**Six-axis robot arm with tray gripper**

**Who needs it and why**
- We sell handling equipment from a catalogue to bakeries, canteen kitchens and small packing shops. Their staff lift full trays between racks and a conveyor all day.
- Buyers install and service it with their own mechanics.

**Goals and targets**
- 600 a year; a middle-priced product.
- Payload 7 kg at the tool face, gripper included; a full tray weighs up to 5 kg.
- Reach 760 mm, from the base's axis to the wrist's centre. The arm may wait there with a full tray.
- Half a turn with a full tray in 2.5 s.
- The base swings at least 300° in all, the hand at least 300° each way.
- Returns to a position within ±0.1 mm.
- At most 40 kg with gripper.
- Base at most 190 mm wide and 350 mm deep, plugs included.

**Must fit**
- Track carriage: four M10 threads on a 136 mm square.
- Tool face to ISO 9409-1-31.5-4-M5.
- GN 1/1 trays, 530 × 325 mm, rim 21 mm wide and 25 mm high, taken by a short side. A 40 mm strip inside that rim stays empty. Under the tray, 10 mm is free over a width of 300 mm.
- Our cabinet: six 200 V servo outputs, whose circuit reaches 390 V DC in braking, and 24 V. There is no compressed air.

**Conditions**
- Indoors, 5 to 40 °C, splashes and wiping down.
- If power fails, no joint sinks and no tray falls.
- No cable may catch on a rack.

**Our shop**
- We are machine builders. We have no furnace for large pieces, and tools must pay back at this volume.

**Design reasoning**

## What a full tray asks of each joint

The tray's centre lies 265 mm from its gripped end. With 12 mm of gripper plate and pad, and 85 mm from J5 to the tool face, that is 362 mm beyond the wrist's centre.

- J5: 5 kg × 9.81 × 0.362 m = 18 N m, about 20 with the gripper (estimated at 1.3 kg). J4 carries the same when the tray is held sideways.
- J2, stretched level: 53 N m for the tray at 1.084 m, 11 for the gripper, and about 72 for 17 kg of arm at 0.43 m: 136 N m.
- J1, half a turn in 2.5 s: 2.0 rad/s² × about 12 kg m² = 24 N m, before the rotor's own inertia.

The arm may wait at full reach, so rated torque decides, not peak. Motor torque is power at 3,000 rpm, taken through the gearing at 78 %.

| Joint | Asked, N m | Motor gives | Reducer rated | Axis limited to, rated / peak |
|---|---|---|---|---|
| J1, 750 W, 100:1 | 24 | 186 | 178 | 135 / 330 |
| J2, 750 W, 100:1 | 136 | 188 | 178 | 175 / 430 |
| J3, 400 W, 80:1 | 61 | 80 | 82 | 80 / 175 |
| J4, 200 W, 80:1 | 20 | 40 | 29 | 29 / 56 |
| J5, 150 W, 100:1 | 20 | 37 | 31 | 30 / 60 |
| J6, 100 W, 50:1 | 4 | 13 | 7 | 7 / 23 |

All six use strain wave reducers with a crossed roller bearing built in, which carries the link's tilting moment. At J1 that is about 150 N m; at J5 a ball bearing in the fork's other cheek shares it.

## Layout: one arm beside the joints

J2 stands 40 mm forward of J1. The upper arm is 370 mm long, and the wrist lies √(340² + 90²) = 352 mm from J3. The reach is 762 mm.

| Choice | Taken | Alternative, and why it loses |
|---|---|---|
| Upper arm | one, beside shoulder and elbow | A fork needs a second cheek and two idle bearings. The offset load twists one arm by 18 kg × 9.81 × 0.075 m = 13 N m, and a tray held sideways by 20 more, which a closed box bears |
| J2 reducer | size 32 | Size 25 is rated 82 N m, against 136 asked |
| Cables | through hollow shafts | An outside loom must wrap through 340° at J1, and can catch on racks |
| J5 motor | across the forearm's root, with a belt | On the J5 axis, its 112 mm would stand over 100 mm out of the forearm's side |
| Gripper's wires at J6 | slip ring | A cable would wind round the hand by a turn each way |
| Grip | under the tray and inside its rim | Pinching the 21 mm rim alone needs 13 N m / 0.021 m = 620 N |

A 5 mm deck closes the upper arm's channel into a box against the twist. The harness runs above it, under the cover.

## Cables through turning shafts

J1 to J4 have frameless motors on hollow shafts. A standing tube, 1 mm clear of the shaft all round, keeps the harness off it. The tube's bore is 17 mm at J1 to J3 and 12 mm at J4. The harness is tied on both sides of each joint that it crosses. At J1 and J4, 170° falls on about 180 mm of straight bundle, some 940°/m. From the middle of their ranges, J2 and J3 twist it by 118° and 110° on tubes about 150 and 130 mm long, some 790 and 850°/m. Catalogues usually allow screened robot cable only 180 to 360°/m, so the life of these thin pairs is to be tested. At 2.2 to 2.6 times the upper limit they will probably fail early: see "To do next", 3.

The power inlet is rated 500 V and the wires and motor plugs 600 V, against 390 V. An earth conductor of its own reaches every casting through no plug.

## Holding the tray by its short side

A 4 mm jaw, bevelled at its tip, slides about 170 mm under the tray. The tray's centre lies 109 mm beyond the jaw's full-height edge, so the tray would tip. A bar comes down inside the rim and presses the tray's floor 113 mm behind that edge. It needs 5 × 9.81 × 109 / 113 = 47 N; the electric slide gives 140 N, and its screw locks itself.

The rim stands between pads on the plate and the bar's upright, with 1 mm of play. The tray is therefore held by its form when a swing pulls it outward. Beside the jaw's window, about 13.5 N m on 140 × 4 mm of metal gives 36 MPa. The tip sags by an estimated 3 mm.

## Where travel ends

The controller keeps the ranges; J1 to J3 have stops 2° beyond them.

- **J1:** a lug on the shoulder meets a steel bar on the base. The peak of 330 N m at 84 mm is 3.9 kN. On the bar's 15 × 8 mm waist, 21 mm lower, that gives 275 MPa, against 355 at yield. In a crash the bar bends first, and two screws release it.
- **J2, J3:** polyurethane buffers, 25 × 20 mm, meet cast anvils. One takes an estimated 13 J, which is J2 at a third of its speed. A faster runaway is left to the controller's braking, which may itself have failed, so the arm runs only behind a fence. The tray's far end comes 762 + 85 + 12 + 530 = 1,389 mm from J1's axis, and its corners 1.4 m. The fence stands beyond that all along the track, and its gate cuts the motors' supply through the cabinet's stop circuit. It costs floor space, and whether the customers have that is still to be asked before release. Neither fence nor gate switch is in the model yet. The buyer's mechanics put it up before the first run near staff.

## Pieces and processes at 600 a year

| Pieces | Material | Process, and what it asks |
|---|---|---|
| Base, shoulder, upper arm, elbow, forearm, wrist body | A356 | Sand cast, heat treated by the foundry, milled. 1.5° general draft, 2.5 mm stock on machined faces. Six large die-casting tools wouldn't pay back |
| Five covers | ABS | Injection moulded, 2.5 mm walls |
| Motor housings, end shields, pulleys, carrier, J6 motor adapter, guide flanges | 6061-T6 | Turned, so that bearing seats and spigots share an axis |
| Rotor and pulley shafts | C45 | Turned; rotor shafts also ground |
| Tool flange, trunnion, centring bush | stainless 303 | Turned |
| Jaw, clamp bar; throat plate, elbow hatch | 5052-H32 | Laser cut; the first two bent |
| Gripper plate, J5 motor plate | 6061-T6 | Laser cut; the gripper plate's holes finished on the mill |
| Elbow lid, cable tab, pulley flanges; cable tubes | stainless 304 | Laser cut; sawn from drawn tube |
| Stop bar | S355 | Laser cut, bevelled, zinc plated |
| Brackets, tie plates, floor plate | galvanised DX51D | Laser cut, most bent once |
| Connector plate | DC01 | Laser cut, holes finished on the mill, painted |
| Guide bushes | acetal | Turned |
| Gaskets, clamp pads; face seals | foam, nitrile; nitrile | Die cut; compression moulded |
| Battery board | FR4 | Etched, soldered |

Reducers, motors, brakes, encoders, bearings, shaft seals, belt, slip ring, gripper slide and connectors are bought.

Face seals close the 2.5 mm gaps at J1 to J4. Cover gaskets are squeezed from 1.5 to 1 mm.

## Building and servicing

1. Build the motors of J1 to J4, each with its brake, encoder and cable tube, on the bench.
2. Lower the J1 motor into the base. Set the shoulder with its reducer on it, and bolt the reducer from below through the open floor.
3. At J2 to J4, bolt the reducer down first. The oval cam then enters at the toothed mouth, because the other end of the flexspline is kept round.
4. Add the upper arm, draw in the base harness, and fit the connector plate. Then add the elbow with J3 and J4, the forearm, the J5 motor and the arm harness, and close the forearm's throat.
5. Build the wrist with J6, slide it into the fork, and add trunnion, input shaft and belt.
6. Close the covers, zero the axes, and fit slip ring and gripper.

The encoder batteries come out behind the base like a drawer. A hatch reaches the J4 plugs. One of the two J6 zero marks lies under the slip ring, which must come off to see it.

## Check against the brief

| Target | Verdict |
|---|---|
| 7 kg; 5 kg tray, waiting at full reach | Met in torque; J2 is highest at 78 % of its rating. 7 kg at the tool face ask less of it: 7 × 9.81 × 0.807 + 72 = 127 N m. The tilting load on the crossed rollers and the warmth of the J2, J3 and J5 motors in their closed castings are to be tested |
| Reach 760 mm | Met: 762 |
| Half a turn in 2.5 s | To be tested; needs 144°/s of 250 |
| Swing 300°; hand 300° each way | Met in angle: 340°; 360°. Missed in the harness's life: J1 twists it by 2.6 times the catalogue limit, and it will probably fail early: see 3 below |
| ±0.1 mm | To be tested |
| 40 kg | Met: 35 kg, estimated |
| Base 190 × 350 mm | Met: 171 × 306 |
| Carriage, tool face | Met: four 11 mm holes for M10 on a 136 mm square; four M5 on a 31.5 mm circle, with a 20 mm recess and a 5 mm pin hole |
| Room at the tray | Met: jaw 270 of 300 mm wide, 4 thick plus 3 of sag = 7 of 10 mm; the bar takes 33 of the 40 mm strip |
| Cabinet: six 200 V outputs, 390 V, 24 V, no air | Met by the ratings: six 200 V motors, 500 V at the inlet, 24 V brakes and electric gripper. Whether the cabinet also feeds and reads the 5 V RS-485 encoders is to be settled |
| Power failure | Met at J2 (brake 2.4 N m × 101 = 242, against 136), J3 (2.4 × 81 = 194, against 61), J4 (0.7 × 81 = 57, against 20) and the gripper, whose screw locks itself. J5 and J6 brakes are to be tested. Missed at J5 if its belt breaks: the brake sits before the belt, so a broken belt frees the wrist: see 1 below |
| Splashes, 5 to 40 °C | To be tested; J5's cable side is shut only by its sealed bearing, and room for a shaft seal outside it is to be worked out |
| No cable that catches | Missed at the wrist: the gripper's cable hangs in a 350 mm loop across J5: see 2 below |
| Buyer's own mechanics | Installing takes four bolts, two plugs and the fence. Changing a harness isn't shown to be within their means: its plug housings go on only once the wires are through the shafts. Steps and tools for it must be worked out |
| Middle price; tools that pay back | Not costed, nor is it shown that the five covers' moulds pay back at 600 a year: pieces, labour and moulds must be priced before release |

The wide jaw can meet the forearm, so with this gripper the controller holds J5 within ±90° instead of ±120°.

## To do next

The model that follows has none of these yet, and all three hold up its release.

1. Add a spring-applied brake on J5's input shaft, after the belt, and a sensor there that applies it when the belt breaks. The brake must hold 20 N m / 100 = 0.2 N m; its room on the shaft and the wires for both are to be worked out. The forearm may grow wider.
2. Lead the gripper's wires through the trunnion to the slip ring. Room in its bore and a sealed way out of the wrist are to be worked out.
3. Wind the harness like a clock spring at each of J1 to J4, so that it bends; straight, it would need 170 / 360 = 0.47 m at J1 and J4. Room for the turns is to be worked out. Shoulder, upper arm and forearm may grow.

design.py (build123d, millimetres) builds the pieces and their assembly, and ends with product, the parts list, where each made piece names the folder of its shop programs. Its other words: bodies: what moves as one, the first standing still; joins: how the copies of a body hold; joints: a tree, each at 0 in the pose drawn; stops: copies that meet at the end of a range; couples: gears, screws, belts and cables; order: each copy with the way it comes from, and how far; show: about six seconds of the product at work; stands: false if it is held, hung or bolted down; mounted: what a wall, door or bench holds; yearly: how many are made in a year; spec: the ratings, loads, sizes and flows of such a product; drives: what moves each axis; tools: tool points with their payload; harnesses: wires and cables with their ends, holds and runs, cut to length. Part 1 of 5:

FILE: design.py
"""Six-axis industrial arm, 7 kg at 760 mm, with a tray gripper."""

import math
from bisect import bisect
from collections import defaultdict
from dataclasses import dataclass, replace
from functools import cache
from itertools import accumulate

from build123d import *


# ---------------------------------------------------------------- Axes
# In each link's frame X runs along the link and Z along its pitch axis, toward the upper arm's cover.

SHOULDER_HEIGHT = 340
SHOULDER_OFFSET = 40
UPPER_ARM_LENGTH = 370
ELBOW_OFFSET = 90
FOREARM_LENGTH = 340
WRIST_LENGTH = 85
POSE = {"J1": 99, "J2": 19.5, "J3": 98, "J4": 16, "J5": -28.5, "J6": -14}
LIMITS = {"J1": (-170, 170), "J2": (-100, 135), "J3": (-65, 155), "J4": (-170, 170), "J5": (-120, 120), "J6": (-360, 360)}

BASE = Location()
TURRET = Rot(0, 0, POSE["J1"])
SHOULDER = TURRET * Location(Plane((0, SHOULDER_OFFSET, SHOULDER_HEIGHT), x_dir=(0, 0, 1), z_dir=(-1, 0, 0)))
UPPER_ARM = SHOULDER * Rot(0, 0, POSE["J2"])
ELBOW = UPPER_ARM * Pos(UPPER_ARM_LENGTH, 0, 0) * Rot(0, 0, POSE["J3"])
FOREARM = ELBOW * Pos(FOREARM_LENGTH, -ELBOW_OFFSET, 0) * Rot(POSE["J4"], 0, 0)
WRIST = FOREARM * Rot(0, 0, POSE["J5"])
HAND = WRIST * Rot(POSE["J6"], 0, 0) * Location(Plane.YZ.offset(WRIST_LENGTH))  # Z out of the tool face, X down

FLIP = Rot(180, 0, 0)

# ---------------------------------------------------------------- Shop standards

DRAFT = 1.5
STOCK = 2.5  # on cast faces that are machined
PILOT_PLAY = 0.04  # off the diameter of a spigot
CAM_PLAY = 0.01  # off a spigot that centres a wave generator in its reducer
LEAD_IN = 0.5
EDGE_BREAK = 0.5  # on cut edges that a hand meets
DOWEL_SLOT = (0.02, 1)  # a clocking slot is that much wider and longer than its dowel
JOINT_GAP = 2.5  # between two links, closed by a face seal
SEAL_STEP = 2
LOCK_WASHER = 0.5
BOND_PLAY = 0.02  # of a bearing ring that slides, or is bonded: warm aluminium would lose a light press
PLATE_GASKET = (1, 0.85)  # nitrile sheet, free and squeezed
PITCH = {3: 0.5, 4: 0.7, 5: 0.8, 6: 1, 8: 1.25, 10: 1.5, 12: 1.5}  # the only M12 is the tool socket's fine thread
TAP_DRILL = {3: 2.5, 4: 3.3, 5: 4.2, 6: 5, 8: 6.8, 12: 10.5}
CLEARANCE = {3: 3.4, 4: 4.5, 5: 5.5, 8: 9, 10: 11}
CAP_HEAD = {3: (5.5, 2.5), 4: (7, 3), 5: (8.5, 4), 8: (13, 6), 10: (16, 8)}  # ISO 4762: head, key
WASHERS = {3: (3.2, 7, 0.5), 8: (8.4, 16, 1.6), 10: (10.5, 20, 2)}  # ISO 7089: bore, outside, thickness
KEY, KEY_TOP, KEY_ROOM = (2, 8), 4.8, 0.2  # DIN 6885 A: square, length; its top from the axis of a shaft of 8; the room over it
KEYWAY_TOP = KEY_TOP + KEY_ROOM
CIRCLIPS = {25: (23.9, 3, 4.4), 24: (22.9, 3, 4.4), 20: (19, 2.6, 4), 19: (18, 2.5, 3.9)}  # DIN 471: groove diameter, width of the ring's back, of its lugs
CIRCLIP_T, CIRCLIP_GROOVE, CIRCLIP_EYE = 1.2, 1.3, 2
BOND_SEAT, BOND_BOSS = 13, 5  # round each link's earth screw: diameter of the bare spot face, radius of the boss
CENTRE = ((0, 0),)


def polar(radius, angle):
    return radius * math.cos(math.radians(angle)), radius * math.sin(math.radians(angle))


def circle_of(d, count, first=None):
    """Points on a bolt circle. Without a first angle they straddle X."""
    return tuple(polar(d / 2, (180 / count if first is None else first) + k * 360 / count) for k in range(count))


def grid_of(xs, ys):
    return tuple((x, y) for x in xs for y in ys)


def facing(way, origin=(0, 0, 0)):
    """A place whose Z points that way."""
    z_dir, x_dir = {"+X": ((1, 0, 0), (0, 1, 0)), "-X": ((-1, 0, 0), (0, 1, 0)), "+Y": ((0, 1, 0), (1, 0, 0)),
                    "-Y": ((0, -1, 0), (1, 0, 0)), "+Z": ((0, 0, 1), (1, 0, 0)), "-Z": ((0, 0, -1), (1, 0, 0))}[way]
    return Location(Plane(origin, x_dir=x_dir, z_dir=z_dir))


def above(z):
    return facing("+Z", (0, 0, z))


def below(z):
    return facing("-Z", (0, 0, z))


@dataclass(frozen=True)
class Holes:
    """Like holes in one face, whose Z points out of the metal. A seat is a flat-bottomed bore; a slot takes a dowel, and runs along X."""

    name: str
    kind: str  # drill, tap, ream, seat or slot
    face: Location
    points: tuple
    d: float
    depth: float
    through: bool = False
    lead: float = 0
    tip: float = 0.18  # the drill's point, in diameters

    @property
    def drill_d(self):
        return {"tap": TAP_DRILL.get(self.d), "ream": round(self.d - 0.2, 1)}.get(self.kind, self.d)

    @property
    def drill_depth(self):
        return self.depth + (0 if self.through else {"tap": 2 * PITCH.get(self.d, 0), "ream": 0.7}.get(self.kind, 0))

    def profile(self):
        r = self.d / 2
        mouth = [(r + self.lead, 0), (r, -self.lead)] if self.lead else [(r, 0)]
        if self.through or self.kind == "seat":
            return [(0, 0), *mouth, (r, -self.depth), (0, -self.depth)]
        pilot = [(self.drill_d / 2, -self.depth), (self.drill_d / 2, -self.drill_depth)] if self.kind != "drill" else []
        return [(0, 0), *mouth, (r, -self.depth), *pilot, (0, -self.drill_depth - self.tip * self.drill_d)]

    def slot_lobes(self):
        width, length = (self.d + more for more in DOWEL_SLOT)
        return tuple((side * (length - width) / 2, 0, width / 2) for side in (-1, 1))

    def places(self, lift=0):
        return [self.face * Pos(x, y, lift) for x, y in self.points]

    def threads(self):
        return [{"male": False, "d": self.d, "pitch": PITCH[self.d], "from": list(a.position), "to": list(b.position)}
                for a, b in zip(self.places(), self.places(-self.depth))]


def zero_mark(r, angle, z, axis=Location()):
    """One of two dimples that face each other across a seam when the axis is at 0"""
    return Holes("zero mark", "drill", axis * Rot(0, 0, angle) * facing("+X", (r + 1, 0, z)), CENTRE, 2, 2.2, tip=0.3)


# ---------------------------------------------------------------- Drives
# A drive's Z runs from the reducer's back face toward its output; the motor lies behind z = 0.


@dataclass(frozen=True)
class Reducer:
    """A hat-type strain wave unit of the high-torque grade, with its crossed roller bearing."""

    size: str
    ratio: int
    od: float
    ring_h: float
    ring_points: tuple
    out_d: float
    height: float
    out_circle: float
    out_count: int
    bolt: int
    bore: float
    shaft: float
    hub: tuple  # the cam's hub: diameter, from, to
    o_rings: tuple  # bore at the ring, bore at the output, cord
    grams: tuple  # flexspline with outer race, circular spline with inner race, cam
    torques: tuple  # rated and repeated peak, N m

    @property
    def out_points(self):
        return circle_of(self.out_circle, self.out_count)

    @property
    def dowel(self):
        return (4, 10) if self.bolt > 3 else (3, 8)

    @property
    def dowel_point(self):
        return ((self.out_circle / 2, 0),)

    def dowel_slot(self, name, face, wall=0):
        """The pilot centres a link and the dowel only clocks it, so it stands in a radial slot: blind, or through that wall."""
        return Holes(name, "slot", face, self.dowel_point, self.dowel[0], wall or self.dowel[1] / 2 + 0.3, through=bool(wall))

    @property
    def pilot(self):
        """How deep the output sits in its seat, whose face just clears the ring bolts' heads."""
        return self.height - self.ring_h - self.bolt - 1

    @property
    def key_level(self):
        return sum(self.hub[1:]) / 2

    @property
    def key_top(self):
        """In the thin wall of a hollow shaft the key lies only half deep."""
        return KEY_TOP if self.shaft == SERVO_SHAFT else (self.shaft + KEY[0]) / 2


GEAR_32 = Reducer("32", 100, od=142, ring_h=28, ring_points=circle_of(132, 12), out_d=110, height=42, out_circle=100, out_count=16,
                  bolt=5, bore=82, shaft=24, hub=(33, 10, 32), o_rings=(116, 87, 1.5), grams=(1350, 1400, 350), torques=(178, 433))
GEAR_25 = Reducer("25", 80, od=110, ring_h=20, ring_points=circle_of(102, 12), out_d=85, height=34, out_circle=77, out_count=16,
                  bolt=4, bore=64, shaft=24, hub=(33, 6, 25), o_rings=(90, 67, 1.5), grams=(600, 640, 200), torques=(82, 178))
GEAR_17 = Reducer("17", 80, od=80, ring_h=18, ring_points=circle_of(74, 12), out_d=60, height=26.5, out_circle=54, out_count=16,
                  bolt=3, bore=44, shaft=19, hub=(27, 4, 20), o_rings=(64, 46, 1), grams=(290, 260, 80), torques=(29, 56))
GEAR_17_WRIST = replace(GEAR_17, size="17 wrist", ratio=100, shaft=8, hub=(16, 1, 11), torques=(31, 70))
GEAR_14 = Reducer("14", 50, od=70, ring_h=15, ring_points=circle_of(64, 8), out_d=50, height=23.5, out_circle=44, out_count=8,
                  bolt=3, bore=36, shaft=8, hub=(16, -1.5, 20), o_rings=(56, 37, 1), grams=(240, 170, 40), torques=(7, 23))
HAT_RECESS = 2.5  # in the reducer's back, as wide as its output; the motor housing's spigot stands in it
J5_CAM_SCREW = 5.5  # the level of its set screw
J6_CAM_WASHER = (3.2, 12, 1)  # under the end screw: bore, outside, thickness


@dataclass(frozen=True)
class Spindle:
    """What sits on a hollow rotor shaft of one size."""

    land: int  # under cam, brake hub and code disc
    bore: float
    bearing: str
    seal: tuple  # toward the motor: shaft, outside, width
    nose_seal: tuple  # in the driven link
    rotor_seat: float
    brake: tuple  # diameter, height
    screw_circle: float
    brake_nm: float
    grams: tuple  # brake, brake disc, encoder, code disc

    @property
    def tube(self):
        """The standing tube that keeps the harness off the shaft, 1 clear of it all round."""
        return self.bore - 2

    @property
    def cable_way(self):
        """In the driven link, for the bush that steadies the tube's nose."""
        return self.tube + 5


BEARINGS = {"6805": (25, 37, 7, 28.8), "6804": (20, 32, 7, 23.8), "608": (8, 22, 7, 12.5), "688": (8, 16, 5, 10.3)}  # bore, outside, width, inner ring
SPINDLE_24 = Spindle(24, bore=20, bearing="6805", seal=(25, 32, 4), nose_seal=(24, 32, 4), rotor_seat=28,
                     brake=(60, 16), screw_circle=53, brake_nm=2.4, grams=(250, 50, 45, 15))
SPINDLE_19 = Spindle(19, bore=15, bearing="6804", seal=(20, 26, 4), nose_seal=(19, 27, 4), rotor_seat=23,
                     brake=(48, 16), screw_circle=41, brake_nm=0.7, grams=(145, 28, 30, 8))
ENCODER_H = 11
REGISTER = 1.5  # end shield, brake, encoder and guide flange each centre the next
BRAKE_HUB = 6  # behind the brake
BRAKE_FLAT = (0.8, 10)  # the hub's bore is a D: depth, length
CODE_DISC = 2.5
GUIDE_WALL, GUIDE_FLANGE, GUIDE_MOUTH, GUIDE_NOSE = 0.5, 5, 2, 11  # the mouths are rounded; the nose stands past the reducer
BUSH_COLLAR = (1.5, 1)  # width, thickness
FINGER_R, FINGER_T, FINGER_SIZE = 43, 1.5, (10, 30, 32)  # the bracket on a guide flange that the harness is tied to
FINGER_POINTS = grid_of((17, 24), (0,))
# Tie posts hold the harness at the ends of the straight lengths that J1 and J4 twist. A tie goes through two eyes near the tip.
POST_SIZE, POST_HEIGHTS = (14, 12), {"Base": 33, "Elbow": 58, "Forearm": 14}  # width and foot; heights
POST_POINTS, POST_EYE = grid_of((-3.5, 3.5), (8.5,)), (3, 4)  # screws in the foot; an eye's diameter and its distance from the tip
SEAL_POCKET = 5
SEAL_FACE = 1  # the level of a motor's shaft seal
CIRCLIP_ROOM = (2, 1.5)  # between that seal and the front bearing: length, and width of the shoulder left round it
WAVE_SPRING = (1.3, 1)  # height as drawn, height as fitted
WAVE_SPRINGS = {"6805": (0.3, 2.2, 45), "6804": (0.3, 1.8, 50), "688": (0.15, 1.4, 17)}  # strip, free height, newtons as fitted
FLAT = 0.4  # under a set screw


@dataclass(frozen=True)
class MotorPlug:
    """A latching plug for a motor's phases, and the socket that takes it."""

    name: str
    socket: tuple  # inside
    depth: float


# Molex Mini-Fit Jr., 600 V 9 A, and Micro-Fit 3.0, 600 V 5 A
MINI_FIT_4 = MotorPlug("Mini-Fit 2x2", (9.8, 9.8), 9.2)
MICRO_FIT_4 = MotorPlug("Micro-Fit 2x2", (7.1, 7.1), 6.2)
MICRO_FIT_6 = MotorPlug("Micro-Fit 2x3", (7.1, 10.1), 6.2)
SOCKET_WALL = 0.8
NOTCH_ROOM, NOTCH_CORNER = 4, 4  # an end shield's notch is that much wider than its socket is inside; radius of its corners


@dataclass(frozen=True)
class Motor:
    """A frameless servo motor built into a housing behind its reducer. Levels are depths behind z = 0."""

    gear: Reducer
    spindle: Spindle
    watts: int
    flange: float
    can_d: float
    stator: tuple  # outside, bore, stack, end turns
    grams: tuple  # stator, rotor
    plug: MotorPlug = MICRO_FIT_4
    socket_angle: float = -70
    socket_offset: float = 3  # of its middle, outward from the stator's rim

    @property
    def earth_angle(self):
        return self.socket_angle - 120

    @property
    def bearing(self):
        return BEARINGS[self.spindle.bearing]

    @property
    def front(self):
        return self.spindle.seal[2] + CIRCLIP_ROOM[0] - SEAL_FACE

    @property
    def coil(self):
        start = self.front + self.bearing[2]
        return start, start + self.stator[2] + 2 * self.stator[3]

    @property
    def stack(self):
        return self.coil[0] + self.stator[3], self.coil[1] - self.stator[3]

    @property
    def rim(self):
        return self.coil[1] + 3

    @property
    def shield(self):
        return self.coil[1] + self.bearing[2] + 2

    @property
    def brake(self):
        return self.shield + self.spindle.brake[1]

    @property
    def back(self):
        return self.brake + ENCODER_H


MOTOR_750 = Motor(GEAR_32, SPINDLE_24, 750, flange=8, can_d=90, stator=(76, 46, 30, 5), grams=(720, 230), plug=MINI_FIT_4, socket_offset=1)
MOTOR_400 = Motor(GEAR_25, SPINDLE_24, 400, flange=6, can_d=80, stator=(68, 42, 20, 4), grams=(400, 115))
MOTOR_200 = Motor(GEAR_17, SPINDLE_19, 200, flange=6, can_d=63, stator=(52, 33, 20, 4), grams=(230, 60), socket_angle=20)
SOCKET_ANGLE = {"brake": 45, "encoder": 80}

# The wrist servos: 40 square face, 30 spigot, 46 bolt circle, 8 shaft
SERVO_SQUARE, SERVO_CAP, SERVO_SPIGOT, SERVO_SHAFT = 40, 34, (30, 2.5), 8
SERVO_POINTS = circle_of(46, 4)
SERVO_SOCKETS = {"motor": (-3.8, 23.5, -66), "encoder": (4.6, 23.5, -66)}  # at J5
SERVO_OUTLET, OUTLET_SIZE = (0, 23, -20), (9, 7, 12)  # at J6 torsion leads leave a low hood instead, along the case toward its tail


@dataclass(frozen=True)
class Servo:
    """Lengths from its face: the case behind it, which ends in a round cap; the shaft, its key's middle and its shoulder in front."""

    watts: int
    length: float
    cap: float
    shaft: float
    key: float
    grams: tuple  # case, rotor
    shoulder: float = 3.5
    sockets: bool = False


SERVOS = {"J5": Servo(150, 112, 24, 15.5, 10, (700, 90), sockets=True), "J6": Servo(100, 100, 16, 24, 18, (600, 70))}

# J5 belt, HTD 3M
BELT_PITCH, BELT_TEETH, BELT_WIDTH, BELT_BACK = 3, 94, 9, 1.2
PULLEY_TEETH, PULLEY_GROOVE = 24, (1.2, 1.02, 15, 0.25)  # ISO 13050 H3M: depth, root radius, flank angle, tip radius
PULLEY_D = round(PULLEY_TEETH * BELT_PITCH / math.pi - 0.76, 2)
PULLEY_NOSE, PULLEY_LEVELS = 12.4, (1.7, 2.5, 12.3)  # nose, flange, teeth; the nose lifts the belt over the carrier's screws
PULLEY_FLANGE = (25, 1.5)  # diameter of both flanges; thickness of the loose one, which clamps the pulley on its shaft
BELT_SPAN = (BELT_TEETH - PULLEY_TEETH) * BELT_PITCH / 2
BELT_ANGLE = 8

# ---------------------------------------------------------------- Base


@dataclass(frozen=True)
class Inlet:
    """A rectangular heavy-duty connector of a standard housing size, and its place on the connector plate."""

    size: str
    at: tuple
    flange: tuple
    cutout: tuple
    body: tuple
    screw: int
    points: tuple
    coding: tuple


BASE_TOP = 215
BASE_RADII = (82, 78.5)
FOOT_H, FOOT_BOLTS, FOOT_EAR = 15, 68, 13
BOX_HALF, BOX_TOP, BOX_FACE = 49, 142, -112
BOX_WINDOW = ((-38, 38), (14, 132))
J1_LEVEL, J1_MOUNT_POINTS = 180, circle_of(129, 12)
BASE_LEDGE = (118, 14)  # bore, thickness
FLOOR_PLATE = (149, 2, 5)  # diameter, thickness, level
PANEL_T = 3
PANEL = facing("-Y", (0, BOX_FACE - PLATE_GASKET[1], 0))
PANEL_SIZE = ((-47, 47), (4, 139))
PANEL_POINTS = grid_of((-42.5, 42.5), (12, 72, 132))
# A Han 10B housing takes the motors' 500 V modules; a 16A one the signals' 250 V insert, to EN 175301-801
INLETS = {"Power": Inlet("10B", at=(16, 88), flange=(43, 93, 5), cutout=(35, 65), body=(43, 73, 29),
                         screw=4, points=grid_of((-16, 16), (-41.5, 41.5)), coding=(13.5, 28.5)),
          "Signal": Inlet("16A", at=(-23, 88), flange=(29, 96, 5), cutout=(24, 73), body=(29.5, 79.5, 26),
                          screw=3, points=grid_of((-8.75, 8.75), (-43, 43)), coding=(-8, 32))}
INLET_PLACES = {kind: PANEL * Pos(*inlet.at, PANEL_T) for kind, inlet in INLETS.items()}
INSERT_DEPTH, HOOD_LENGTH = 10, 92
CODING_PIN = (3, 8)  # a wrong hood stands off the inlet by the pin's length
TRAY_T, TRAY_LEVEL, TRAY_SIZE = 1.5, 17, (72, 124, 15)  # width, reach, flange
TRAY_POINTS = grid_of((-22, 22), (27,))
BOARD_SIZE, BOARD_Y, STANDOFF = (62, 112, 1.6), -47, (4.2, 8)
BOARD_POINTS = grid_of((-27, 27), (-52, 52))
CELL_POINTS = grid_of((-18.5, 0, 18.5), (-7.5,))  # the plus pins of three AA holders
CELL_PEGS = tuple((x + u, y + v) for x, y in CELL_POINTS for u, v in ((-6, 2.75), (6, 49.25)))
BRACKET_LEVEL, BRACKET_SIZE = 51, (16, 72, 29)  # width, reach, flange
BRACKET_POINTS = grid_of((-4, 4), (TRAY_POINTS[0][1],))
EARTH_POINTS, EARTH_STUD, NUT = grid_of((25, -25), (37.5,)), (4, 12), (7, 3.2)  # the main earth, the links' bond
BASE_BOND = facing("-Y", (0, -95, 124.5)) * Rot(0, 0, 90)  # the earth screw, under the box's roof; a bond's X points to the wall

# ---------------------------------------------------------------- Shoulder

SHOULDER_FOOT = BASE_TOP + JOINT_GAP - SHOULDER_HEIGHT
COLUMN_ROWS = [(SHOULDER_FOOT - STOCK - 1, -117, 37, -77, 77, 2, 2), (-112, -117, 37, -77, 77, 2, 2), (-103, -116, 37, -77, 73, 2, 2),
               (-93, -114, 39, -77, 57, 2.1, 2), (-82, -111, 43, -76, 41, 3, 2.1), (-50, -97, 56, -74, 36, 4, 2.3),
               (-15, -78, 66, -66, 35, 4, 2.5), (10, -61, 61, -56, 33, 4, 2.5)]
COLUMN_ROOM = [(-106, -94, 14, -54, 51, 2, 2), (-98, -100, 20, -60, 45, 2.1, 2), (-84, -102, 31, -69, 31, 2.8, 2.1),
               (-50, -89, 46, -67, 28, 3.5, 2.3), (-18, -71, 44, -59, 27, 3.5, 2.5), (4, -52, 40, -50, 26, 3.5, 2.5)]
J2_SEAM, J2_END, J2_RADII = 40, -84, (78, 68)
J2_LEVEL = 10
J1_FLOOR = 12
SHOULDER_BOND = Rot(0, 0, 190) * facing("-Z", (55, 0, J2_END + 6))

# ---------------------------------------------------------------- Upper arm

ARM_FACE, ARM_PARTING, ARM_INSIDE = 92, 68, 57
# z, radius at J2, radius at J3, radius of the hollow flanks
ARM_ROWS = [(J2_SEAM, 78.5, 59, 340), (50, 79, 62, 420), (57, 79.3, 63.5, 560), (62, 79.6, 64, 800), (ARM_PARTING, 80, 64.5, 950),
            (76, 77, 62, 950), (84, 73, 58, 950), (ARM_FACE, 67, 52, 950), (ARM_FACE + STOCK, 65, 50, 950)]
ARM_ROOM = [(63, 66, 52, 850), (66, 70, 56, 940), (70, 71, 57, 957), (76, 69, 55, 957), (84, 64, 50, 957), (90, 57, 43, 957)]
ARM_RIM = 7
ARM_FLOORS = (9, 7)  # under the screw heads at J2 and J3
ARM_DECK = ((66, 300), (-70, 70), (75, 80))  # closes the channel to a box, against twisting
ARM_POSTS, ARM_POST_TOP = (104, 262), 83
FIXTURE_POINTS = grid_of((150, 240), (0,))

# ---------------------------------------------------------------- Elbow

J3_SEAM, J3_END, J3_RADIUS = 54, -62, 63
J3_LEVEL, J4_LEVEL = 28, 153.5
J4_SEAM = 173
ELBOW_ROWS = [(-16, -92, -44, -42, 42, 4, 4), (-8, -113, -41, -51, 51, 5, 5), (18, -138, -40, -53, 52, 6, 6),
              (46, -152, -39, -54, 52, 6, 6), (96, -152, -39, -54, 52, 6, 6), (146, -147, -39, -53, 52, 5.5, 5.5),
              (163, -138, -42, -49, 49, 3, 3), (J4_SEAM + STOCK + 0.5, -135, -45, -45, 45, 2, 2)]
ELBOW_ROOM = [(-9, -90, -48, -37, 37, 4, 4), (-2, -109, -47, -45, 45, 5, 5), (21, -132, -46, -47, 46, 5.5, 5.5),
              (48, -144, -45, -48, 46, 5.5, 5.5), (96, -144, -45, -48, 46, 5.5, 5.5), (131, -142, -46, -47, 46, 5, 5),
              (137, -136, -50, -42, 42, 3.5, 3.5)]
ELBOW_LEDGES = (94, 68)  # bores that the J3 and J4 motors pass
ELBOW_STEPS = {"J3": 10, "J4": 12}  # widths of the steps for the face seals, which run out past the casting's corners
ELBOW_BOND = Rot(0, 0, -150) * facing("-Z", (48.5, 0, J3_END + 4))
LID = facing("-Y", (68, -150, 0))
LID_SIZE, LID_WINDOW, LID_T = (34, 50), (24, 30), 1.5
LID_POINTS = grid_of((-11, 11), (-20, 20))
HATCH = facing("-Z", (91, -96, -52))  # over the J4 motor's plugs
HATCH_SIZE, HATCH_WINDOW = (86, 74), (70, 56)
HATCH_POINTS = grid_of((-37, 37), (-31, 31)) + grid_of((0,), (-32.5, 32.5))

# ---------------------------------------------------------------- Forearm and wrist

FOREARM_ROOT = J4_SEAM + JOINT_GAP - FOREARM_LENGTH
FOREARM_LOBES = ((0, 0, 47), (-136, 26, 24), (-136, -26, 24))
FOREARM_FACE, FOREARM_EDGE, FOREARM_RIM, NECK_D = 52, 5, 6, 93
BELT_FACE = -60
FOREARM_ROWS = [(BELT_FACE - STOCK, 6), (BELT_FACE, FOREARM_EDGE), (-50, 2.2), (-30, 0.8), (-6, 0.15), (0, 0),
                (6, 0.15), (26, 0.8), (42, 2.2), (FOREARM_FACE, FOREARM_EDGE), (FOREARM_FACE + STOCK, 6)]  # z, inset
FORK_GAP, THROAT = (-51.5, 39.5), -70
FORK_FLOORS = (-56.5, 44.5)
THROAT_RELIEF = [(0, 55), (30, 56), (39.7, 66), (39.7, 86), (32, 94), (0, 95)]  # round the slip ring, at both ends of J5's range
ROOT_SEAT = -148.5  # under the J4 output screws
THROAT_BORE, THROAT_PLATE = 62, (80, 69, 1.5)
THROAT_POINTS = grid_of((-35, 35), (-14, 14))
J5_LEVEL, CARRIER_SEAT, CARRIER_FLANGE, SLED_SEAT = -24, -54.5, (61, 2), -53
CARRIER_SEAL, CARRIER_SEAL_CHAMFER = (GEAR_17_WRIST.bore, 1), 1.4  # an O-ring in the corner under the carrier's flange keeps the grease off the belt
J5_PILOT, J5_BOSS = 2, 66  # the recess that centres the J5 reducer's output, and the boss round it
SUPPORT_LEVEL, SUPPORT_BOSS = FORK_GAP[1], 47  # the bearing in the fork's near cheek
TRUNNION_FOOT, TRUNNION_BORE, TRUNNION_SET = (22, 26), 16, 31  # diameter and level; bore; level of the set screw
SPOOL_D, SPOOL_TOP, SPOOL_SLOT = 24, 59.5, (150, 12, 48)  # the slot's angle, width and floor
J5_MOTOR = polar(BELT_SPAN, 180 + BELT_ANGLE)
SLED_SIZE, SLED_T, SLED_WINDOW = ((-34, 21), (-20, 35)), 3, ((-22, 22), (-20.8, 25))
SLED_POINTS = ((-28, -11), (-28, 15), (-13, 30), (13, 30))
FOREARM_POST, FORK_TIE = Pos(-112, 18, 32) * Rot(0, 0, -90), Pos(-56, -17, 47.5)
POST_SHELF, POST_SEAT = ((-29, 9.5), (1.5, 12.5)), ((-11, 14), (-3, 17))  # the shelf lies above the driver's way to the J4 screws
FOREARM_BONDS = (Pos(-72, -2, 48), Pos(-72, -27, 48))  # from the elbow, and on to the wrist
TOOL_PORT, TOOL_PLUG = facing("+Y", (-130, 48.2, -27)) * Rot(0, 0, -20), (24, 0, 14.5)  # the socket, and where the cable leaves its plug
CLIP_EYE, CLIP_WIDTH, CLIP_FOOT = (3.8, 7), 9, (9.5, 1.2)  # the tool cable's clip: bore and outside; screw to eye, thickness
CLIP = TOOL_PORT * Pos(53, -CLIP_FOOT[0], 7.5)
BLISTER = (-119, -12, 29, 23)  # x, y, radius, height
BLISTER_ROOT = 1.5  # the blend into the cover
WRIST_R, WRIST_SIDES, WRIST_FRONT, WRIST_NECK = 43, (-49.5, 35.5), 44, 73
WRIST_POCKET, WRIST_WALL = ((-58, 100), (-22.5, 22.5), (-21.5, 25.5)), 4.5  # the J6 motor's tail swings inside the fork
LEAD_GROOVE = ((-6, 96), (-6.5, 6.5), 31)  # in the pocket's roof: the motor's leads and their hood slide in along it
WRIST_BOND, WRIST_BOND_SEAT = facing("+X", (-57.5, -7, 20.5)), 8  # in the pocket's end, beside the motor's cap
ADAPTER_T = 5
J6_LEVEL = WRIST_FRONT + ADAPTER_T
ADAPTER_PINS, ADAPTER_PIN_SEAT = grid_of((-27, 27), (0,)), (3, 2.8)  # diameter and depth in the adapter
TAB_POINTS, TAB_T, TAB_REACH = GEAR_14.ring_points[1:3], 2, 41  # a tab under two of the J6 screws holds the slip ring's stator
TAB_SCREW = ((-8, TAB_REACH),)

# Tool face to ISO 9409-1-31.5-4-M5
FLANGE_D, FLANGE_BOSS, FLANGE_RECESS, FLANGE_CIRCLE = 54, (40, 6), (20, 6), 31.5
FLANGE_COLLAR = 3.5  # it centres the flange on the ground outside of the J6 reducer's output
FLANGE_T = WRIST_LENGTH - J6_LEVEL - GEAR_14.height
FLANGE_POINTS, FLANGE_PIN = circle_of(FLANGE_CIRCLE, 4), ((-FLANGE_CIRCLE / 2, 0),)

# ---------------------------------------------------------------- Tray gripper

GRIPPER_T = 6
GRIPPER_HALF = [(-24, 48, 6), (40, 80, 14), (46, 135, 4), (66.5, 135, 2)]
JAW_LEVEL, JAW_T, JAW_SIZE = 72, 4, (270, 185, 28)  # width, reach, flange
JAW_WINDOW = ((-65, 65), (45, 150), 15)
JAW_BEVEL = (15, 0.5)  # angle, thickness of the tip
JAW_POINTS = grid_of((60,), (-105, -35, 35, 105))
MOUTH = 35  # for trays to 30 high
SLIDE_BODY = ((-43, JAW_LEVEL - MOUTH), (-28, 28), (0, 20))
SLIDE_POD, SLIDE_PORT = ((4, 34), (20, 63)), (-36, 13)  # its motor lies on one side of it, and its socket on the other
SLIDE_TABLE, SLIDE_STROKE = ((-6, 34), (-18, 18), (20.2, 28)), (3 - MOUTH, 3)
SLIDE_POINTS, TABLE_POINTS = grid_of((-18, 30), (-23, 23)), grid_of((10, 26), (-12, 12))
# The tray is GN 1/1, 530 x 325, with a rim 21 wide and 25 high. The clamp bar comes down inside that rim, and traps it against
# two pads on the plate, so that the tray can't slew or slide out. Two more pads, under the bar's ends, press its floor on the jaw.
CLAMP_T, CLAMP_SIZE, CLAMP_TAPER = 3, (250, 32, 59), (44, 20)  # the upright's width at its top, and the height from which it narrows
PAD_SIZE, PAD_T, PAD_SPREAD, RIM_LEVEL = (50, 20), 6, 99, 56
CLAMP_LEVEL = JAW_LEVEL - SLIDE_STROKE[1] - PAD_T
# A slip ring on the tool flange takes the gripper's four wires across J6. Levels are from the tool face
RING_D, RING_DRUM, RING_LEVELS = 74, 62, (-15.5, -5, -0.3)  # back, seam between stator and rotor, front
RING_BOX, RING_EAR = ((-4, 8), (34, 46)), 3  # the brush box, and the thickness of the ear that is screwed to the tab
RING_GLAND = facing("+X", (RING_BOX[0][1] + 8, TAB_REACH, -13))
RING_LEAD, RING_LEAD_WAY = (9, -32.5), ((9, -37), 20)  # the rotor's lead, and the hole in the gripper plate that its plug passes

# ---------------------------------------------------------------- Stops

OVERRUN = 2  # degrees from the end of a range to its stop
# J1: a lug on the shoulder meets a steel bar on the base. The bar bears the drive's 4 kN; in a crash its waist bends at 8 kN,
# well before the lug yields, and it is renewed.
STOP_BAR_Y, STOP_BAR_T, STOP_BAR_WIDTHS, STOP_BAR_ENDS = 80, 8, (20, 15, 8.5), (124, 226.5)  # widths: in its slot, at the waist, at the tip
STOP_BAR_POINTS = grid_of((0,), (135, 153))
STOP_BAR_BEVEL = 5  # at 45 degrees: the upper arm passes 6 over it at the end of J2's range, and 3 when it lies on its buffer
PILASTER, PILASTER_TOP = ((-23, 23), (60, 93)), 196
STOP_LUG = (68, 78.5, 89)  # radii: in the wall, at its root fillets, outside
STOP_BUTTRESS = (11, 30, 20)  # over the bar it spreads into the wall: from and to which height on the shoulder, half width
# J2 and J3: polyurethane buffers on dogs of the upper arm meet anvils on the shoulder and the elbow.
BUFFER, BUFFER_STUD = (25, 20), (6, 10)  # diameter, length
ANVILS = {"J2": (((-72, -108.5, 21), -66), ((-93, 41.5, 21), 100)),
          "J3": (((-17, -80, 30), 180), ((81, -37, 30), 90))}  # at each end of the range: the face's middle, and the way it looks
ANVIL_T, DOG_T, DOG_CORNER = 13, (16, 28), 3  # a dog at its tip and at its root

# ---------------------------------------------------------------- Covers

COVER_WALL = 2.5
GASKET = (3.2, 1.5, 1)  # width, thickness free and squeezed
SEALING_WASHER = 0.5  # under each cover screw


@dataclass(frozen=True)
class Cover:
    """A moulded cover. Its rim lies on z = 0 and its screw bosses stand on the casting below."""

    lobes: tuple
    heights: tuple  # over the first and the last lobe
    edge: float  # width of the rounded edge
    screw: int
    near: tuple  # each screw stands on the rim next to one of these
    hollow: float = 0
    room: float = 0  # more on the diameter of the screw holes and their wells, where shrinkage scatters over a long cover

    @property
    def boss(self):
        """Inset of the screws, diameter of the foot and of the well."""
        inset, foot, well = {3: (6.5, 6, 6.4), 4: (7.5, 7.5, 8.4)}[self.screw]
        return inset, foot + self.room, well + self.room


FOREARM_FACE_LOBES = tuple((x, y, r - FOREARM_EDGE) for x, y, r in FOREARM_LOBES)
SHOULDER_CAP = Cover(((0, 0, J2_RADII[1]),), (33, 33), 20, 4, circle_of(120, 4, 15))
ELBOW_CAP = Cover(((0, 0, J3_RADIUS - 1),), (21, 21), 16, 3, circle_of(110, 4, 15))
ARM_COVER = Cover(((0, 0, ARM_ROWS[-2][1]), (UPPER_ARM_LENGTH, 0, ARM_ROWS[-2][2])), (18, 10), 13, 4,
                  tuple((x, side * y) for x, y in ((-51, 29), (55, 48), (128, 39), (200, 34), (276, 35), (352, 43), (401, 31)) for side in (1, -1)),
                  ARM_ROWS[-2][3], room=0.5)
CABLE_COVER = Cover(FOREARM_FACE_LOBES, (13, 13), 8, 3, ((35, 0), (-58, 37), (-58, -37), (-121, 40), (-121, -40)))
BELT_COVER = Cover(FOREARM_FACE_LOBES, (15, 15), 8, 3, ((35, 0), (-58, 37), (-58, -37), (-146, 34), (-146, -34)))


# ---------------------------------------------------------------- Shapes that many pieces share


def even(rows, count, lengths):
    """Rows at even steps on curves through the given ones that never overshoot. The first columns are lengths."""
    steps = [math.hypot(b[0] - a[0], max(abs(v - u) for u, v in zip(a[1:lengths], b[1:lengths]))) for a, b in zip(rows, rows[1:])]
    rates = [[(v - u) / h for u, v in zip(a, b)] for a, b, h in zip(rows, rows[1:], steps)]
    slopes = [rates[0], *([2 * p * q / (p + q) if p * q > 0 else 0 for p, q in zip(a, b)] for a, b in zip(rates, rates[1:])), rates[-1]]
    out = []
    for i in range(count):
        s, k = i * sum(steps) / (count - 1), 0
        while k < len(steps) - 1 and s > steps[k]:
            s, k = s - steps[k], k + 1
        t, h = s / steps[k], steps[k]
        out.append([(1 + 2 * t) * (1 - t) ** 2 * a + t * (1 - t) ** 2 * h * p + t * t * (3 - 2 * t) * b + t * t * (t - 1) * h * q
                    for a, b, p, q in zip(rows[k], rows[k + 1], slopes[k], slopes[k + 1])])
    return out


def section(x, y0, y1, z0, z1, full_above, full_below):
    """The outline across X, widest at z = 0 and drafted from there. Fullness 2 is an ellipse, 6 nearly square."""
    y, half, edges = (y0 + y1) / 2, (y1 - y0) / 2, []
    for high, power in ((z1, full_above), (z0, full_below)):
        lean = math.tan(math.radians(2 * DRAFT)) * abs(high) * min(power - 2, 1)
        turns = [k * math.pi / 400 for k in range(401)]
        rise = [math.sin(t) ** (2 / power) if 0 < k < 400 else 0 for k, t in enumerate(turns)]
        fine = [Vector(x, y + (half - lean * r) * math.copysign(abs(math.cos(t)) ** (2 / power), math.cos(t)), high * r) for t, r in zip(turns, rise)]
        run = [0, *accumulate((b - a).length for a, b in zip(fine, fine[1:]))]
        spots = [(bisect(run, s := run[-1] * k / 16) - 1, s) for k in range(1, 16)]
        points = [fine[0], *(fine[i] + (fine[i + 1] - fine[i]) * ((s - run[i]) / (run[i + 1] - run[i])) for i, s in spots), fine[-1]]
        ways = [Vector(0, -lean, way * high).normalized() * (run[-1] / 16) for way in (1, -1)]
        edges.append(Edge.make_spline(points, ways, parameters=list(range(17)), scale=False))
    return Wire(edges)


def body(rows):
    """A smooth solid along X through rows (x, y0, y1, z0, z1, fullness above, fullness below)."""
    return Solid.make_loft([section(*row) for row in even(rows, 24, 5)])


def outline(lobes, inset=0, hollow=0):
    """A closed wire round circles (x, y, r), listed anticlockwise. Its flanks are straight, or hollow with that radius."""
    if len(lobes) == 1:
        return Wire.make_circle(lobes[0][2] - inset)
    flanks = []
    for a, b in zip(lobes, (*lobes[1:], lobes[0])):
        start, end, ra, rb = Vector(a[:2]), Vector(b[:2]), a[2] - inset, b[2] - inset
        span, along = (end - start).length, (end - start).normalized()
        out = Vector(along.Y, -along.X)
        if hollow:
            t = ((a[2] + hollow) ** 2 - (b[2] + hollow) ** 2 + span**2) / (2 * span)
            centre = start + along * t + out * math.sqrt((a[2] + hollow) ** 2 - t * t)
            p, q = start + (centre - start).normalized() * ra, end + (centre - end).normalized() * rb
            flanks.append(Edge.make_three_point_arc(p, centre - out * (hollow + inset), q))
        else:
            normal = along * ((ra - rb) / span) + out * math.sqrt(1 - ((ra - rb) / span) ** 2)
            flanks.append(Edge.make_line(start + normal * ra, end + normal * rb))
    return Wire([e for a, b in zip(flanks, (*flanks[1:], flanks[0])) for e in (a, Edge.make_tangent_arc(a @ 1, a % 1, b @ 0))])


def layered(lobes, rows, hollow=0, ruled=False):
    """A solid along Z through one outline, drawn in at each of the rows (z, inset)."""
    return Solid.make_loft([Pos(0, 0, z) * outline(lobes, inset, hollow) for z, inset in (rows if ruled else even(rows, 15, 2))], ruled)


def polygon(corners):
    """A face through corners (x, y), or (x, y, radius) where one is rounded."""
    face = Face(Wire.make_polygon([c[:2] for c in corners]))
    for x, y, radius in (c for c in corners if len(c) == 3):
        face = face.fillet_2d(radius, [face.vertices().sort_by_distance((x, y, 0))[0]])
    return face if face.normal_at().Z > 0 else -face


def both_sides(half):
    """The corners of an outline that is symmetric about x = 0."""
    return [*half, *((-x, *rest) for x, *rest in half[::-1])]


def turned(profile, place=Plane.XY, arc=360):
    """The solid that a profile of (radius, z) corners sweeps round the place's Z."""
    return place * Solid.revolve(Plane.XZ * polygon(profile), arc, Axis.Z)


def rod(d, z0, z1, at=(0, 0), place=Plane.XY):
    return place * Solid.make_cylinder(d / 2, abs(z1 - z0), Plane((*at, min(z0, z1))))


def block(x, y, z):
    """A box between two values on each axis."""
    return Solid.make_box(*(abs(b - a) for a, b in (x, y, z)), Plane((min(x), min(y), min(z))))


def corners_of(x, y, radius):
    """The lobes of a rectangle with round corners."""
    return tuple((u, v, radius) for u, v in ((x[1] - radius, y[0] + radius), (x[1] - radius, y[1] - radius),
                                             (x[0] + radius, y[1] - radius), (x[0] + radius, y[0] + radius)))


def prism(lobes, z0, z1, inset=0, hollow=0, place=Plane.XY):
    return place * Solid.extrude(Face(Pos(0, 0, z0) * outline(lobes, inset, hollow)), (0, 0, z1 - z0))


def tapered(lobes, z0, z1, inset=0, hollow=0, angle=DRAFT):
    """A prism that narrows from z0 toward z1 by the draft."""
    return layered(lobes, [(z0, inset), (z1, inset + abs(z1 - z0) * math.tan(math.radians(angle)))], hollow, ruled=True)


def centred(size, radius):
    return corners_of((-size[0] / 2, size[0] / 2), (-size[1] / 2, size[1] / 2), radius)


def chamfered(profile):
    """A profile in which each corner (radius, z, size) is cut off by that size."""
    out = []
    for before, corner, after in zip((profile[-1], *profile), profile, (*profile[1:], profile[0])):
        here = Vector(corner[:2])
        ends = [here + (Vector(p[:2]) - here).normalized() * corner[2] for p in (before, after)] if len(corner) == 3 else [here]
        out += [(round(p.X, 3), round(p.Y, 3)) for p in ends]
    return out


def belled(profile):
    """A profile whose first corner, the mouth of a bore for wires, is rounded."""
    return [(*profile[0], GUIDE_MOUTH), *profile[1:]]


def lathe(profile):
    revolve(Plane.XZ * polygon(profile), Axis.Z)


def remove(*solids):
    add(list(solids), mode=Mode.SUBTRACT)


def drill(patterns):
    for holes in patterns:
        tool = prism(holes.slot_lobes(), -holes.depth, 0) if holes.kind == "slot" else turned(holes.profile())
        remove(*(place * tool for place in holes.places()))


def round_piece(profile, holes=()):
    with BuildPart() as piece:
        lathe(profile)
        drill(holes)
    return piece.part


def ring_piece(bore, outside, z0, z1):
    return round_piece([(bore / 2, z0), (outside / 2, z0), (outside / 2, z1), (bore / 2, z1)])


def flat_piece(face, thickness, holes=()):
    with BuildPart() as piece:
        extrude(face, thickness, dir=(0, 0, 1))
        drill(holes)
    return piece.part


def pierced(edge, *patterns):
    """A flat blank with round holes, each pattern as (points, diameter)."""
    with BuildSketch() as blank:
        add(edge if isinstance(edge, Face) else Face(edge))
        for points, d in patterns:
            with Locations(*points):
                Circle(d / 2, mode=Mode.SUBTRACT)
    return blank.sketch.face()


@dataclass(frozen=True)
class Angle:
    """Sheet with one square bend: a shelf along +Y on z = 0, and a flange up +Z on y = 0."""

    t: float
    size: tuple  # width, reach, flange
    corner: float
    flange_holes: tuple = ((), 0)  # points (x, z), diameter
    shelf_holes: tuple = ((), 0)
    taper: tuple = ()  # of the flange: width at its top, height from which it narrows
    window: tuple = ()  # in the shelf: x, y, corner radius

    @property
    def radius(self):
        return self.t if self.t < 3 else 1.25 * self.t

    @property
    def flange_side(self):
        """The corners (x, z, radius) on one side of the flange, from the bend up."""
        half, top = self.size[0] / 2, self.size[2]
        return [(half, self.taper[1], 5), (self.taper[0] / 2, top, 5)] if self.taper else [(half, top, 2)]


def angle_piece(angle):
    t, r, (width, reach, _) = angle.t, angle.radius, angle.size
    foot = r + 2 * t
    with BuildPart() as piece:
        extrude(Plane.YZ * polygon([(0, 0, r + t), (reach, 0), (reach, t), (t, t, r), (t, foot), (0, foot)]), width / 2, both=True)
        fillet(piece.edges().filter_by(Axis.Z).group_by(Axis.Y)[-1], angle.corner)
        extrude(Plane.XZ * polygon(both_sides([(width / 2, foot), *angle.flange_side])), t, dir=(0, 1, 0))
        if angle.window:
            remove(prism(corners_of(*angle.window), 0, t))
        remove(*(rod(angle.flange_holes[1], 0, -t, p, Plane.XZ) for p in angle.flange_holes[0]),
               *(rod(angle.shelf_holes[1], 0, t, p) for p in angle.shelf_holes[0]))
    return piece.part


# ---------------------------------------------------------------- Standard parts


def keyed_piece(profile, top, key, depth):
    with BuildPart() as piece:
        lathe(profile)
        with BuildSketch(Plane.XY.offset(top)):
            RegularPolygon(key / 2, 6, major_radius=False)
        extrude(amount=-depth, mode=Mode.SUBTRACT)
    return piece.part


def shank(d, length):
    return [(0, -length), (0.38 * d, -length), (d / 2, 0.12 * d - length)]


def make_cap_screw(d, length):
    head, key = CAP_HEAD[d]
    return keyed_piece([*shank(d, length), (d / 2, 0), (head / 2, 0), (head / 2, 0.9 * d), (0.45 * head, d), (0, d)], d, key, 0.55 * d)


def make_button_screw(d, length):
    crown = [(0.95 * d, 0), (0.95 * d, 0.08 * d), (0.86 * d, 0.22 * d), (0.39 * d, 0.55 * d), (0, 0.55 * d)]
    return keyed_piece([*shank(d, length), (d / 2, 0), *crown], 0.55 * d, (d + 1) / 2, 0.35 * d)


def make_countersunk_screw(d, length):
    return keyed_piece([*shank(d, length), (d / 2, -0.62 * d), (1.12 * d, 0), (0, 0)], 0, (d + 1) / 2, 0.44 * d)


def make_set_screw(d, length):
    return keyed_piece([*shank(d, length), (d / 2, 0), (0, 0)], 0, d / 2, d / 2)

def make_dowel(d, length):
    return round_piece(chamfered([(0, 0), (d / 2, 0, d / 10), (d / 2, length, d / 10), (0, length)]))


def make_key(width=KEY[0] - BOND_PLAY):
    with BuildPart() as key:
        with BuildSketch():
            SlotOverall(KEY[1], width, rotation=90)
        extrude(amount=-KEY[0])
    return key.part


def key_place(z, top=KEY_TOP):
    return facing("+X", (top, 0, z))


def keyway(z0, z1, top=KEY_TOP):
    return block((0, top + KEY_ROOM), (-KEY[0] / 2, KEY[0] / 2), (z0, z1))


def make_circlip(shaft):
    """It tapers from its back to the lugs, so that it spreads evenly."""
    groove, back, lug = CIRCLIPS[shaft]
    taper, eyes = back / 5, PolarLocations((groove + lug) / 2 - 0.1, 2, 166, 28, endpoint=True)
    with BuildPart() as clip:
        with BuildSketch():
            with Locations((taper, 0)):
                Circle(groove / 2 + back - taper)
            Rectangle(shaft, 1.5 * lug, align=(Align.MAX, Align.CENTER), mode=Mode.SUBTRACT)
            with eyes:
                Circle(lug / 2 + 0.1)
                Circle(CIRCLIP_EYE / 2, mode=Mode.SUBTRACT)
            Circle(groove / 2, mode=Mode.SUBTRACT)
        extrude(amount=CIRCLIP_T)
    return clip.part


def make_washer(d):
    bore, outside, thickness = WASHERS[d]
    return ring_piece(bore, outside, 0, thickness)


def make_end_washer():
    bore, outside, thickness = J6_CAM_WASHER
    return ring_piece(bore, outside, 0, thickness)


def make_lock_washer(d):
    """Without its teeth"""
    return ring_piece(d + 0.3, 2 * d, 0, LOCK_WASHER)


def make_sealing_washer(d):
    return ring_piece(d + 0.1, 2 * d, 0, SEALING_WASHER)


def make_earth_stud():
    d, length = EARTH_STUD
    return round_piece(chamfered([(0, 0), (d / 2, 0), (d / 2, length, 0.12 * d), (0, length)]))


def make_earth_nut():
    with BuildPart() as nut:
        with BuildSketch():
            RegularPolygon(NUT[0] / 2, 6, major_radius=False)
            Circle(EARTH_STUD[0] / 2, mode=Mode.SUBTRACT)
        extrude(amount=NUT[1])
    return nut.part


def make_wave_spring(bearing):
    """Four waves, drawn a little into the outer ring that they press on."""
    strip, height, r = WAVE_SPRINGS[bearing][0], WAVE_SPRING[0], BEARINGS[bearing][1] / 2 - 0.3
    inner = r - min(2.5, r / 5)
    with BuildPart() as spring:
        with BuildSketch(Plane.XZ):
            with BuildLine():
                low, high = [Spline([(k * r / 2, z + k % 2 * (height - strip)) for k in range(-5, 6)]) for z in (0, strip)]
                Line(low @ 0, high @ 0)
                Line(low @ 1, high @ 1)
            make_face()
        extrude(amount=r + 1, both=True)
        add(turned([(inner, -1), (r, -1), (r, 2), (inner, 2)]), mode=Mode.INTERSECT)
    return spring.part


def make_standoff():
    return ring_piece(3, STANDOFF[0], 0, STANDOFF[1])


def ball_row(name, gap):
    """The balls are drawn as a ridge on the inner ring"""
    _, _, width, ring = BEARINGS[name]
    return [(ring / 2 + gap + rise * width, z * width) for rise, z in ((0, 0), (0, 0.38), (0.12, 0.5), (0, 0.62), (0, 1))]


def make_inner_ring(name):
    bore, _, width, _ = BEARINGS[name]
    return round_piece([(bore / 2, 0), *ball_row(name, 0), (bore / 2, width)])


def make_outer_ring(name):
    _, outside, width, _ = BEARINGS[name]
    return round_piece(chamfered([(outside / 2, 0, 0.3), (outside / 2, width, 0.3), *ball_row(name, 0.25)[::-1]]))


def make_o_ring(bore, cord):
    with BuildPart() as ring:
        Torus((bore + cord) / 2, cord / 2)
    return ring.part


def make_lip_seal(shaft, outside, width):
    r, rim = shaft / 2 - 0.2, outside / 2 + 0.1  # as sold, before shaft and bore squeeze it
    return round_piece([(r + 0.6, 0), (rim, 0), (rim, width), (rim - 0.9, width), (rim - 0.9, 1), (r + 1.4, 1),
                        (r + 0.9, width - 0.8), (r, width - 0.8), (r, width - 1.4)])


# ---------------------------------------------------------------- Bought drive units


def o_ring_groove(bore, cord, z, way):
    r, half, floor = (bore + cord) / 2, 0.72 * cord, z + way * 0.78 * cord
    return [(r - half, z), (r - half, floor), (r + half, floor), (r + half, z)]


def raceway(gear, r):
    """The crossed rollers' vee, from the back toward the output."""
    middle, vee = gear.ring_h / 2 + 1, gear.bolt - 1
    return [(r, middle - vee), (r + vee, middle), (r, middle + vee)]


def spline_threads(gear):
    return Holes("output", "tap", above(gear.height), gear.out_points, gear.bolt, 2.5 * gear.bolt + 0.5)


def set_screw_hole(outside, bore, z):
    return Holes("set screw", "tap", facing("+X", (outside / 2, 0, z)), CENTRE, 3, (outside - bore) / 2 + 0.5, through=True)


def cam_threads(gear):
    return [set_screw_hole(gear.hub[0], gear.shaft, J5_CAM_SCREW)] if gear is GEAR_17_WRIST else []


def make_flexspline(gear):
    race, cup, hat = gear.out_d / 2 + 0.3, gear.bore / 2 - 0.2, HAT_RECESS + 0.6
    profile = [(gear.out_d / 2, 0, 0.3), *o_ring_groove(gear.o_rings[0], gear.o_rings[2], 0, 1), ((gear.od - PILOT_PLAY) / 2, 0, 0.4),
               ((gear.od - PILOT_PLAY) / 2, gear.ring_h, 0.4), (race, gear.ring_h), *raceway(gear, race)[::-1], (race, hat), (cup, hat),
               (cup, gear.height - 2), (cup - 0.5, gear.height - 2), (cup - 0.5, HAT_RECESS), (gear.out_d / 2, HAT_RECESS)]
    bolts = Holes("ring", "drill", above(gear.ring_h), gear.ring_points, CLEARANCE[gear.bolt], gear.ring_h, through=True)
    return round_piece(chamfered(profile), [bolts])


def make_circular_spline(gear):
    r, back = (gear.out_d - BOND_PLAY) / 2, HAT_RECESS + 1.5
    profile = [(gear.bore / 2, back), (r, back), *raceway(gear, r), (r, gear.height, 0.3),
               *o_ring_groove(gear.o_rings[1], gear.o_rings[2], gear.height, -1)[::-1], (gear.bore / 2, gear.height)]
    pin = Holes("dowel", "seat", above(gear.height), gear.dowel_point, gear.dowel[0], gear.dowel[1] / 2)
    return round_piece(chamfered(profile), [spline_threads(gear), pin])


def make_wave_generator(gear):
    (hub, start, end), r, top = gear.hub, gear.bore / 2 - 0.8, gear.height - 2
    with BuildPart() as cam:
        lathe([(gear.shaft / 2, start), (hub / 2, start), (hub / 2, end - 2.5), (r, end - 2.5), (r, top), (0.72 * r, top),
               (0.72 * r, end), (gear.shaft / 2, end)])
        drill(cam_threads(gear))
        remove(keyway(start, end, gear.key_top))
    return cam.part


def socket_mouth(motor, which):
    """Where a plug enters, in the drive's frame; it comes from -Z."""
    side = motor.spindle.brake[0] / 2 + 3
    radius, depth = {"motor": (motor.stator[0] / 2 + motor.socket_offset, motor.shield + 10),
                     "brake": (side + 1, motor.back - 3), "encoder": (side, motor.back - 3)}[which]
    return Rot(0, 0, SOCKET_ANGLE.get(which, motor.socket_angle)) * Pos(radius, 0, -depth)


def socket(mouth, size, length, depth=6.2):
    """A keyed header, open toward the mouth's -Z."""
    x, y = size[0] / 2, size[1] / 2
    add(mouth * block((-x - SOCKET_WALL, x + SOCKET_WALL), (-y - SOCKET_WALL, y + SOCKET_WALL), (0, length)))
    remove(mouth * block((-x, x), (-y, y), (0, min(length - 1, depth))))


def make_stator(motor):
    (outside, bore, _, _), (c0, c1), (s0, s1) = motor.stator, motor.coil, motor.stack
    r, mouth = outside / 2 - 0.02, socket_mouth(motor, "motor")
    with BuildPart() as stator:
        lathe([(bore / 2, -s0), (bore / 2 + 1.5, -s0), (bore / 2 + 1.5, -c0, 2), (r - 2.5, -c0, 2), (r - 2.5, -s0), (r, -s0),
               (r, -s1), (r - 2.5, -s1), (r - 2.5, -c1, 2), (bore / 2 + 1.5, -c1, 2), (bore / 2 + 1.5, -s1), (bore / 2, -s1)])
        with Locations(Rot(0, 0, motor.socket_angle)):
            add(block((r - 5.5, r - 2.6), (-3, 3), (2 - c1, -motor.rim - 3.5)))
            add(block((r - 5.5, r + 2), (-3, 3), (-motor.rim - 0.5, -motor.rim - 3.5)))
        socket(mouth, motor.plug.socket, motor.shield + 9.5 - motor.rim, motor.plug.depth)
    return stator.part


def make_rotor(motor):
    return ring_piece(motor.spindle.rotor_seat, motor.stator[1] - 1.2, -motor.stack[1], -motor.stack[0])


def brake_threads(spindle):
    return Holes("encoder", "tap", below(-spindle.brake[1]), circle_of(spindle.screw_circle, 3, 60), 3, 8)


def encoder_room(spindle):
    return spindle.screw_circle - 7


def make_brake(spindle):
    (d, h), bore, slot = spindle.brake, spindle.land / 2 + 4.2, spindle.screw_circle / 2 - 2.5
    screws, r, spigot = circle_of(spindle.screw_circle, 3, 0), (d - PILOT_PLAY) / 2, (encoder_room(spindle) - PILOT_PLAY) / 2
    with BuildPart() as brake:
        lathe(chamfered([(bore, 0), (r, 0, 0.3), (r, -h), (spigot, -h), (spigot, -h - REGISTER, 0.3), (bore, -h - REGISTER),
                         (bore, -5), (slot, -5), (slot, -2), (bore, -2)]))
        drill([Holes("screws", "drill", below(-h), screws, CLEARANCE[3], h, through=True), Holes("heads", "seat", below(-h), screws, 6, 5),
               brake_threads(spindle)])
        add(Rot(0, 0, SOCKET_ANGLE["brake"]) * block((d / 2 - 1, d / 2 + 2), (-3, 3), (1 - h, 6 - h)))
        socket(Rot(0, 0, SOCKET_ANGLE["brake"]) * Pos(d / 2 + 4, 0, 3 - h - ENCODER_H), (5.4, 6.2), ENCODER_H + 4)
    return brake.part


def make_brake_disc(spindle):
    r, rim, end = spindle.land / 2, spindle.screw_circle / 2 - 3, -spindle.brake[1] - BRAKE_HUB
    with BuildPart() as disc:
        lathe([(r, -0.5), (r + 3.7, -0.5), (r + 3.7, -2.2), (rim, -2.2), (rim, -4.8), (r + 3.7, -4.8), (r + 3.7, end), (r, end)])
        add(block((r - BRAKE_FLAT[0] + BOND_PLAY, r + 1), (-5, 5), (end, end + BRAKE_FLAT[1])))
    return disc.part


def make_encoder(spindle):
    r, room, bore = spindle.brake[0] / 2, encoder_room(spindle) / 2, spindle.land / 2
    with BuildPart() as encoder:
        lathe([(room, 0), (r, 0), (r, -ENCODER_H), (bore, -ENCODER_H), (bore, 1.6 - ENCODER_H), (room, 1.6 - ENCODER_H)])
        drill([Holes("screws", "drill", above(0), brake_threads(spindle).points, CLEARANCE[3], ENCODER_H, through=True)])
        socket(Rot(0, 0, SOCKET_ANGLE["encoder"]) * Pos(r + 3, 0, 3 - ENCODER_H), (5.4, 9), 5)
    return encoder.part


def make_code_disc(spindle):
    return ring_piece(spindle.land, spindle.screw_circle - 8, -CODE_DISC, 0)


SERVO_THREADS = Holes("flange", "tap", above(0), SERVO_POINTS, 3, 7)


def end_thread(z):
    """For the screw that clamps a pulley or a cam on its shaft."""
    return Holes("end screw", "tap", above(z), CENTRE, 3, 7)


def make_servo(servo):
    (width, height, length), (_, level, mouth) = OUTLET_SIZE, SERVO_OUTLET
    with BuildPart() as case:
        with BuildSketch():
            RectangleRounded(SERVO_SQUARE, SERVO_SQUARE, 5)
        extrude(amount=servo.cap - servo.length)
        add([rod(SERVO_CAP, -servo.length, 0), rod(SERVO_SPIGOT[0] - PILOT_PLAY, 0, SERVO_SPIGOT[1])])
        remove(rod(SERVO_SHAFT + 0.1, -60, SERVO_SPIGOT[1]), rod(18.6, -36, -9))
        drill([SERVO_THREADS])
        remove(rod(PULLEY_NOSE + 0.6, 0, SERVO_SPIGOT[1]))
        if servo.sockets:
            socket(facing("-Y", SERVO_SOCKETS["motor"]), MICRO_FIT_6.socket, 7.2, MICRO_FIT_6.depth)
            socket(facing("-Y", SERVO_SOCKETS["encoder"]), (4.4, 9), 4.2)
        else:
            add(Pos(0, level) * prism(centred((width, height), 0.4), mouth, mouth + length))
    return case.part


def make_servo_shaft(servo):
    key = make_key(KEY[0])
    with BuildPart() as shaft:
        add([rod(SERVO_SHAFT - 0.02, -59.8, servo.shaft), rod(18, -35.5, -9.5)])
        remove(key_place(servo.key) * key)
        add(rod(PULLEY_NOSE, 0.5, servo.shoulder))
        drill([end_thread(servo.shaft)])
    return shaft.part
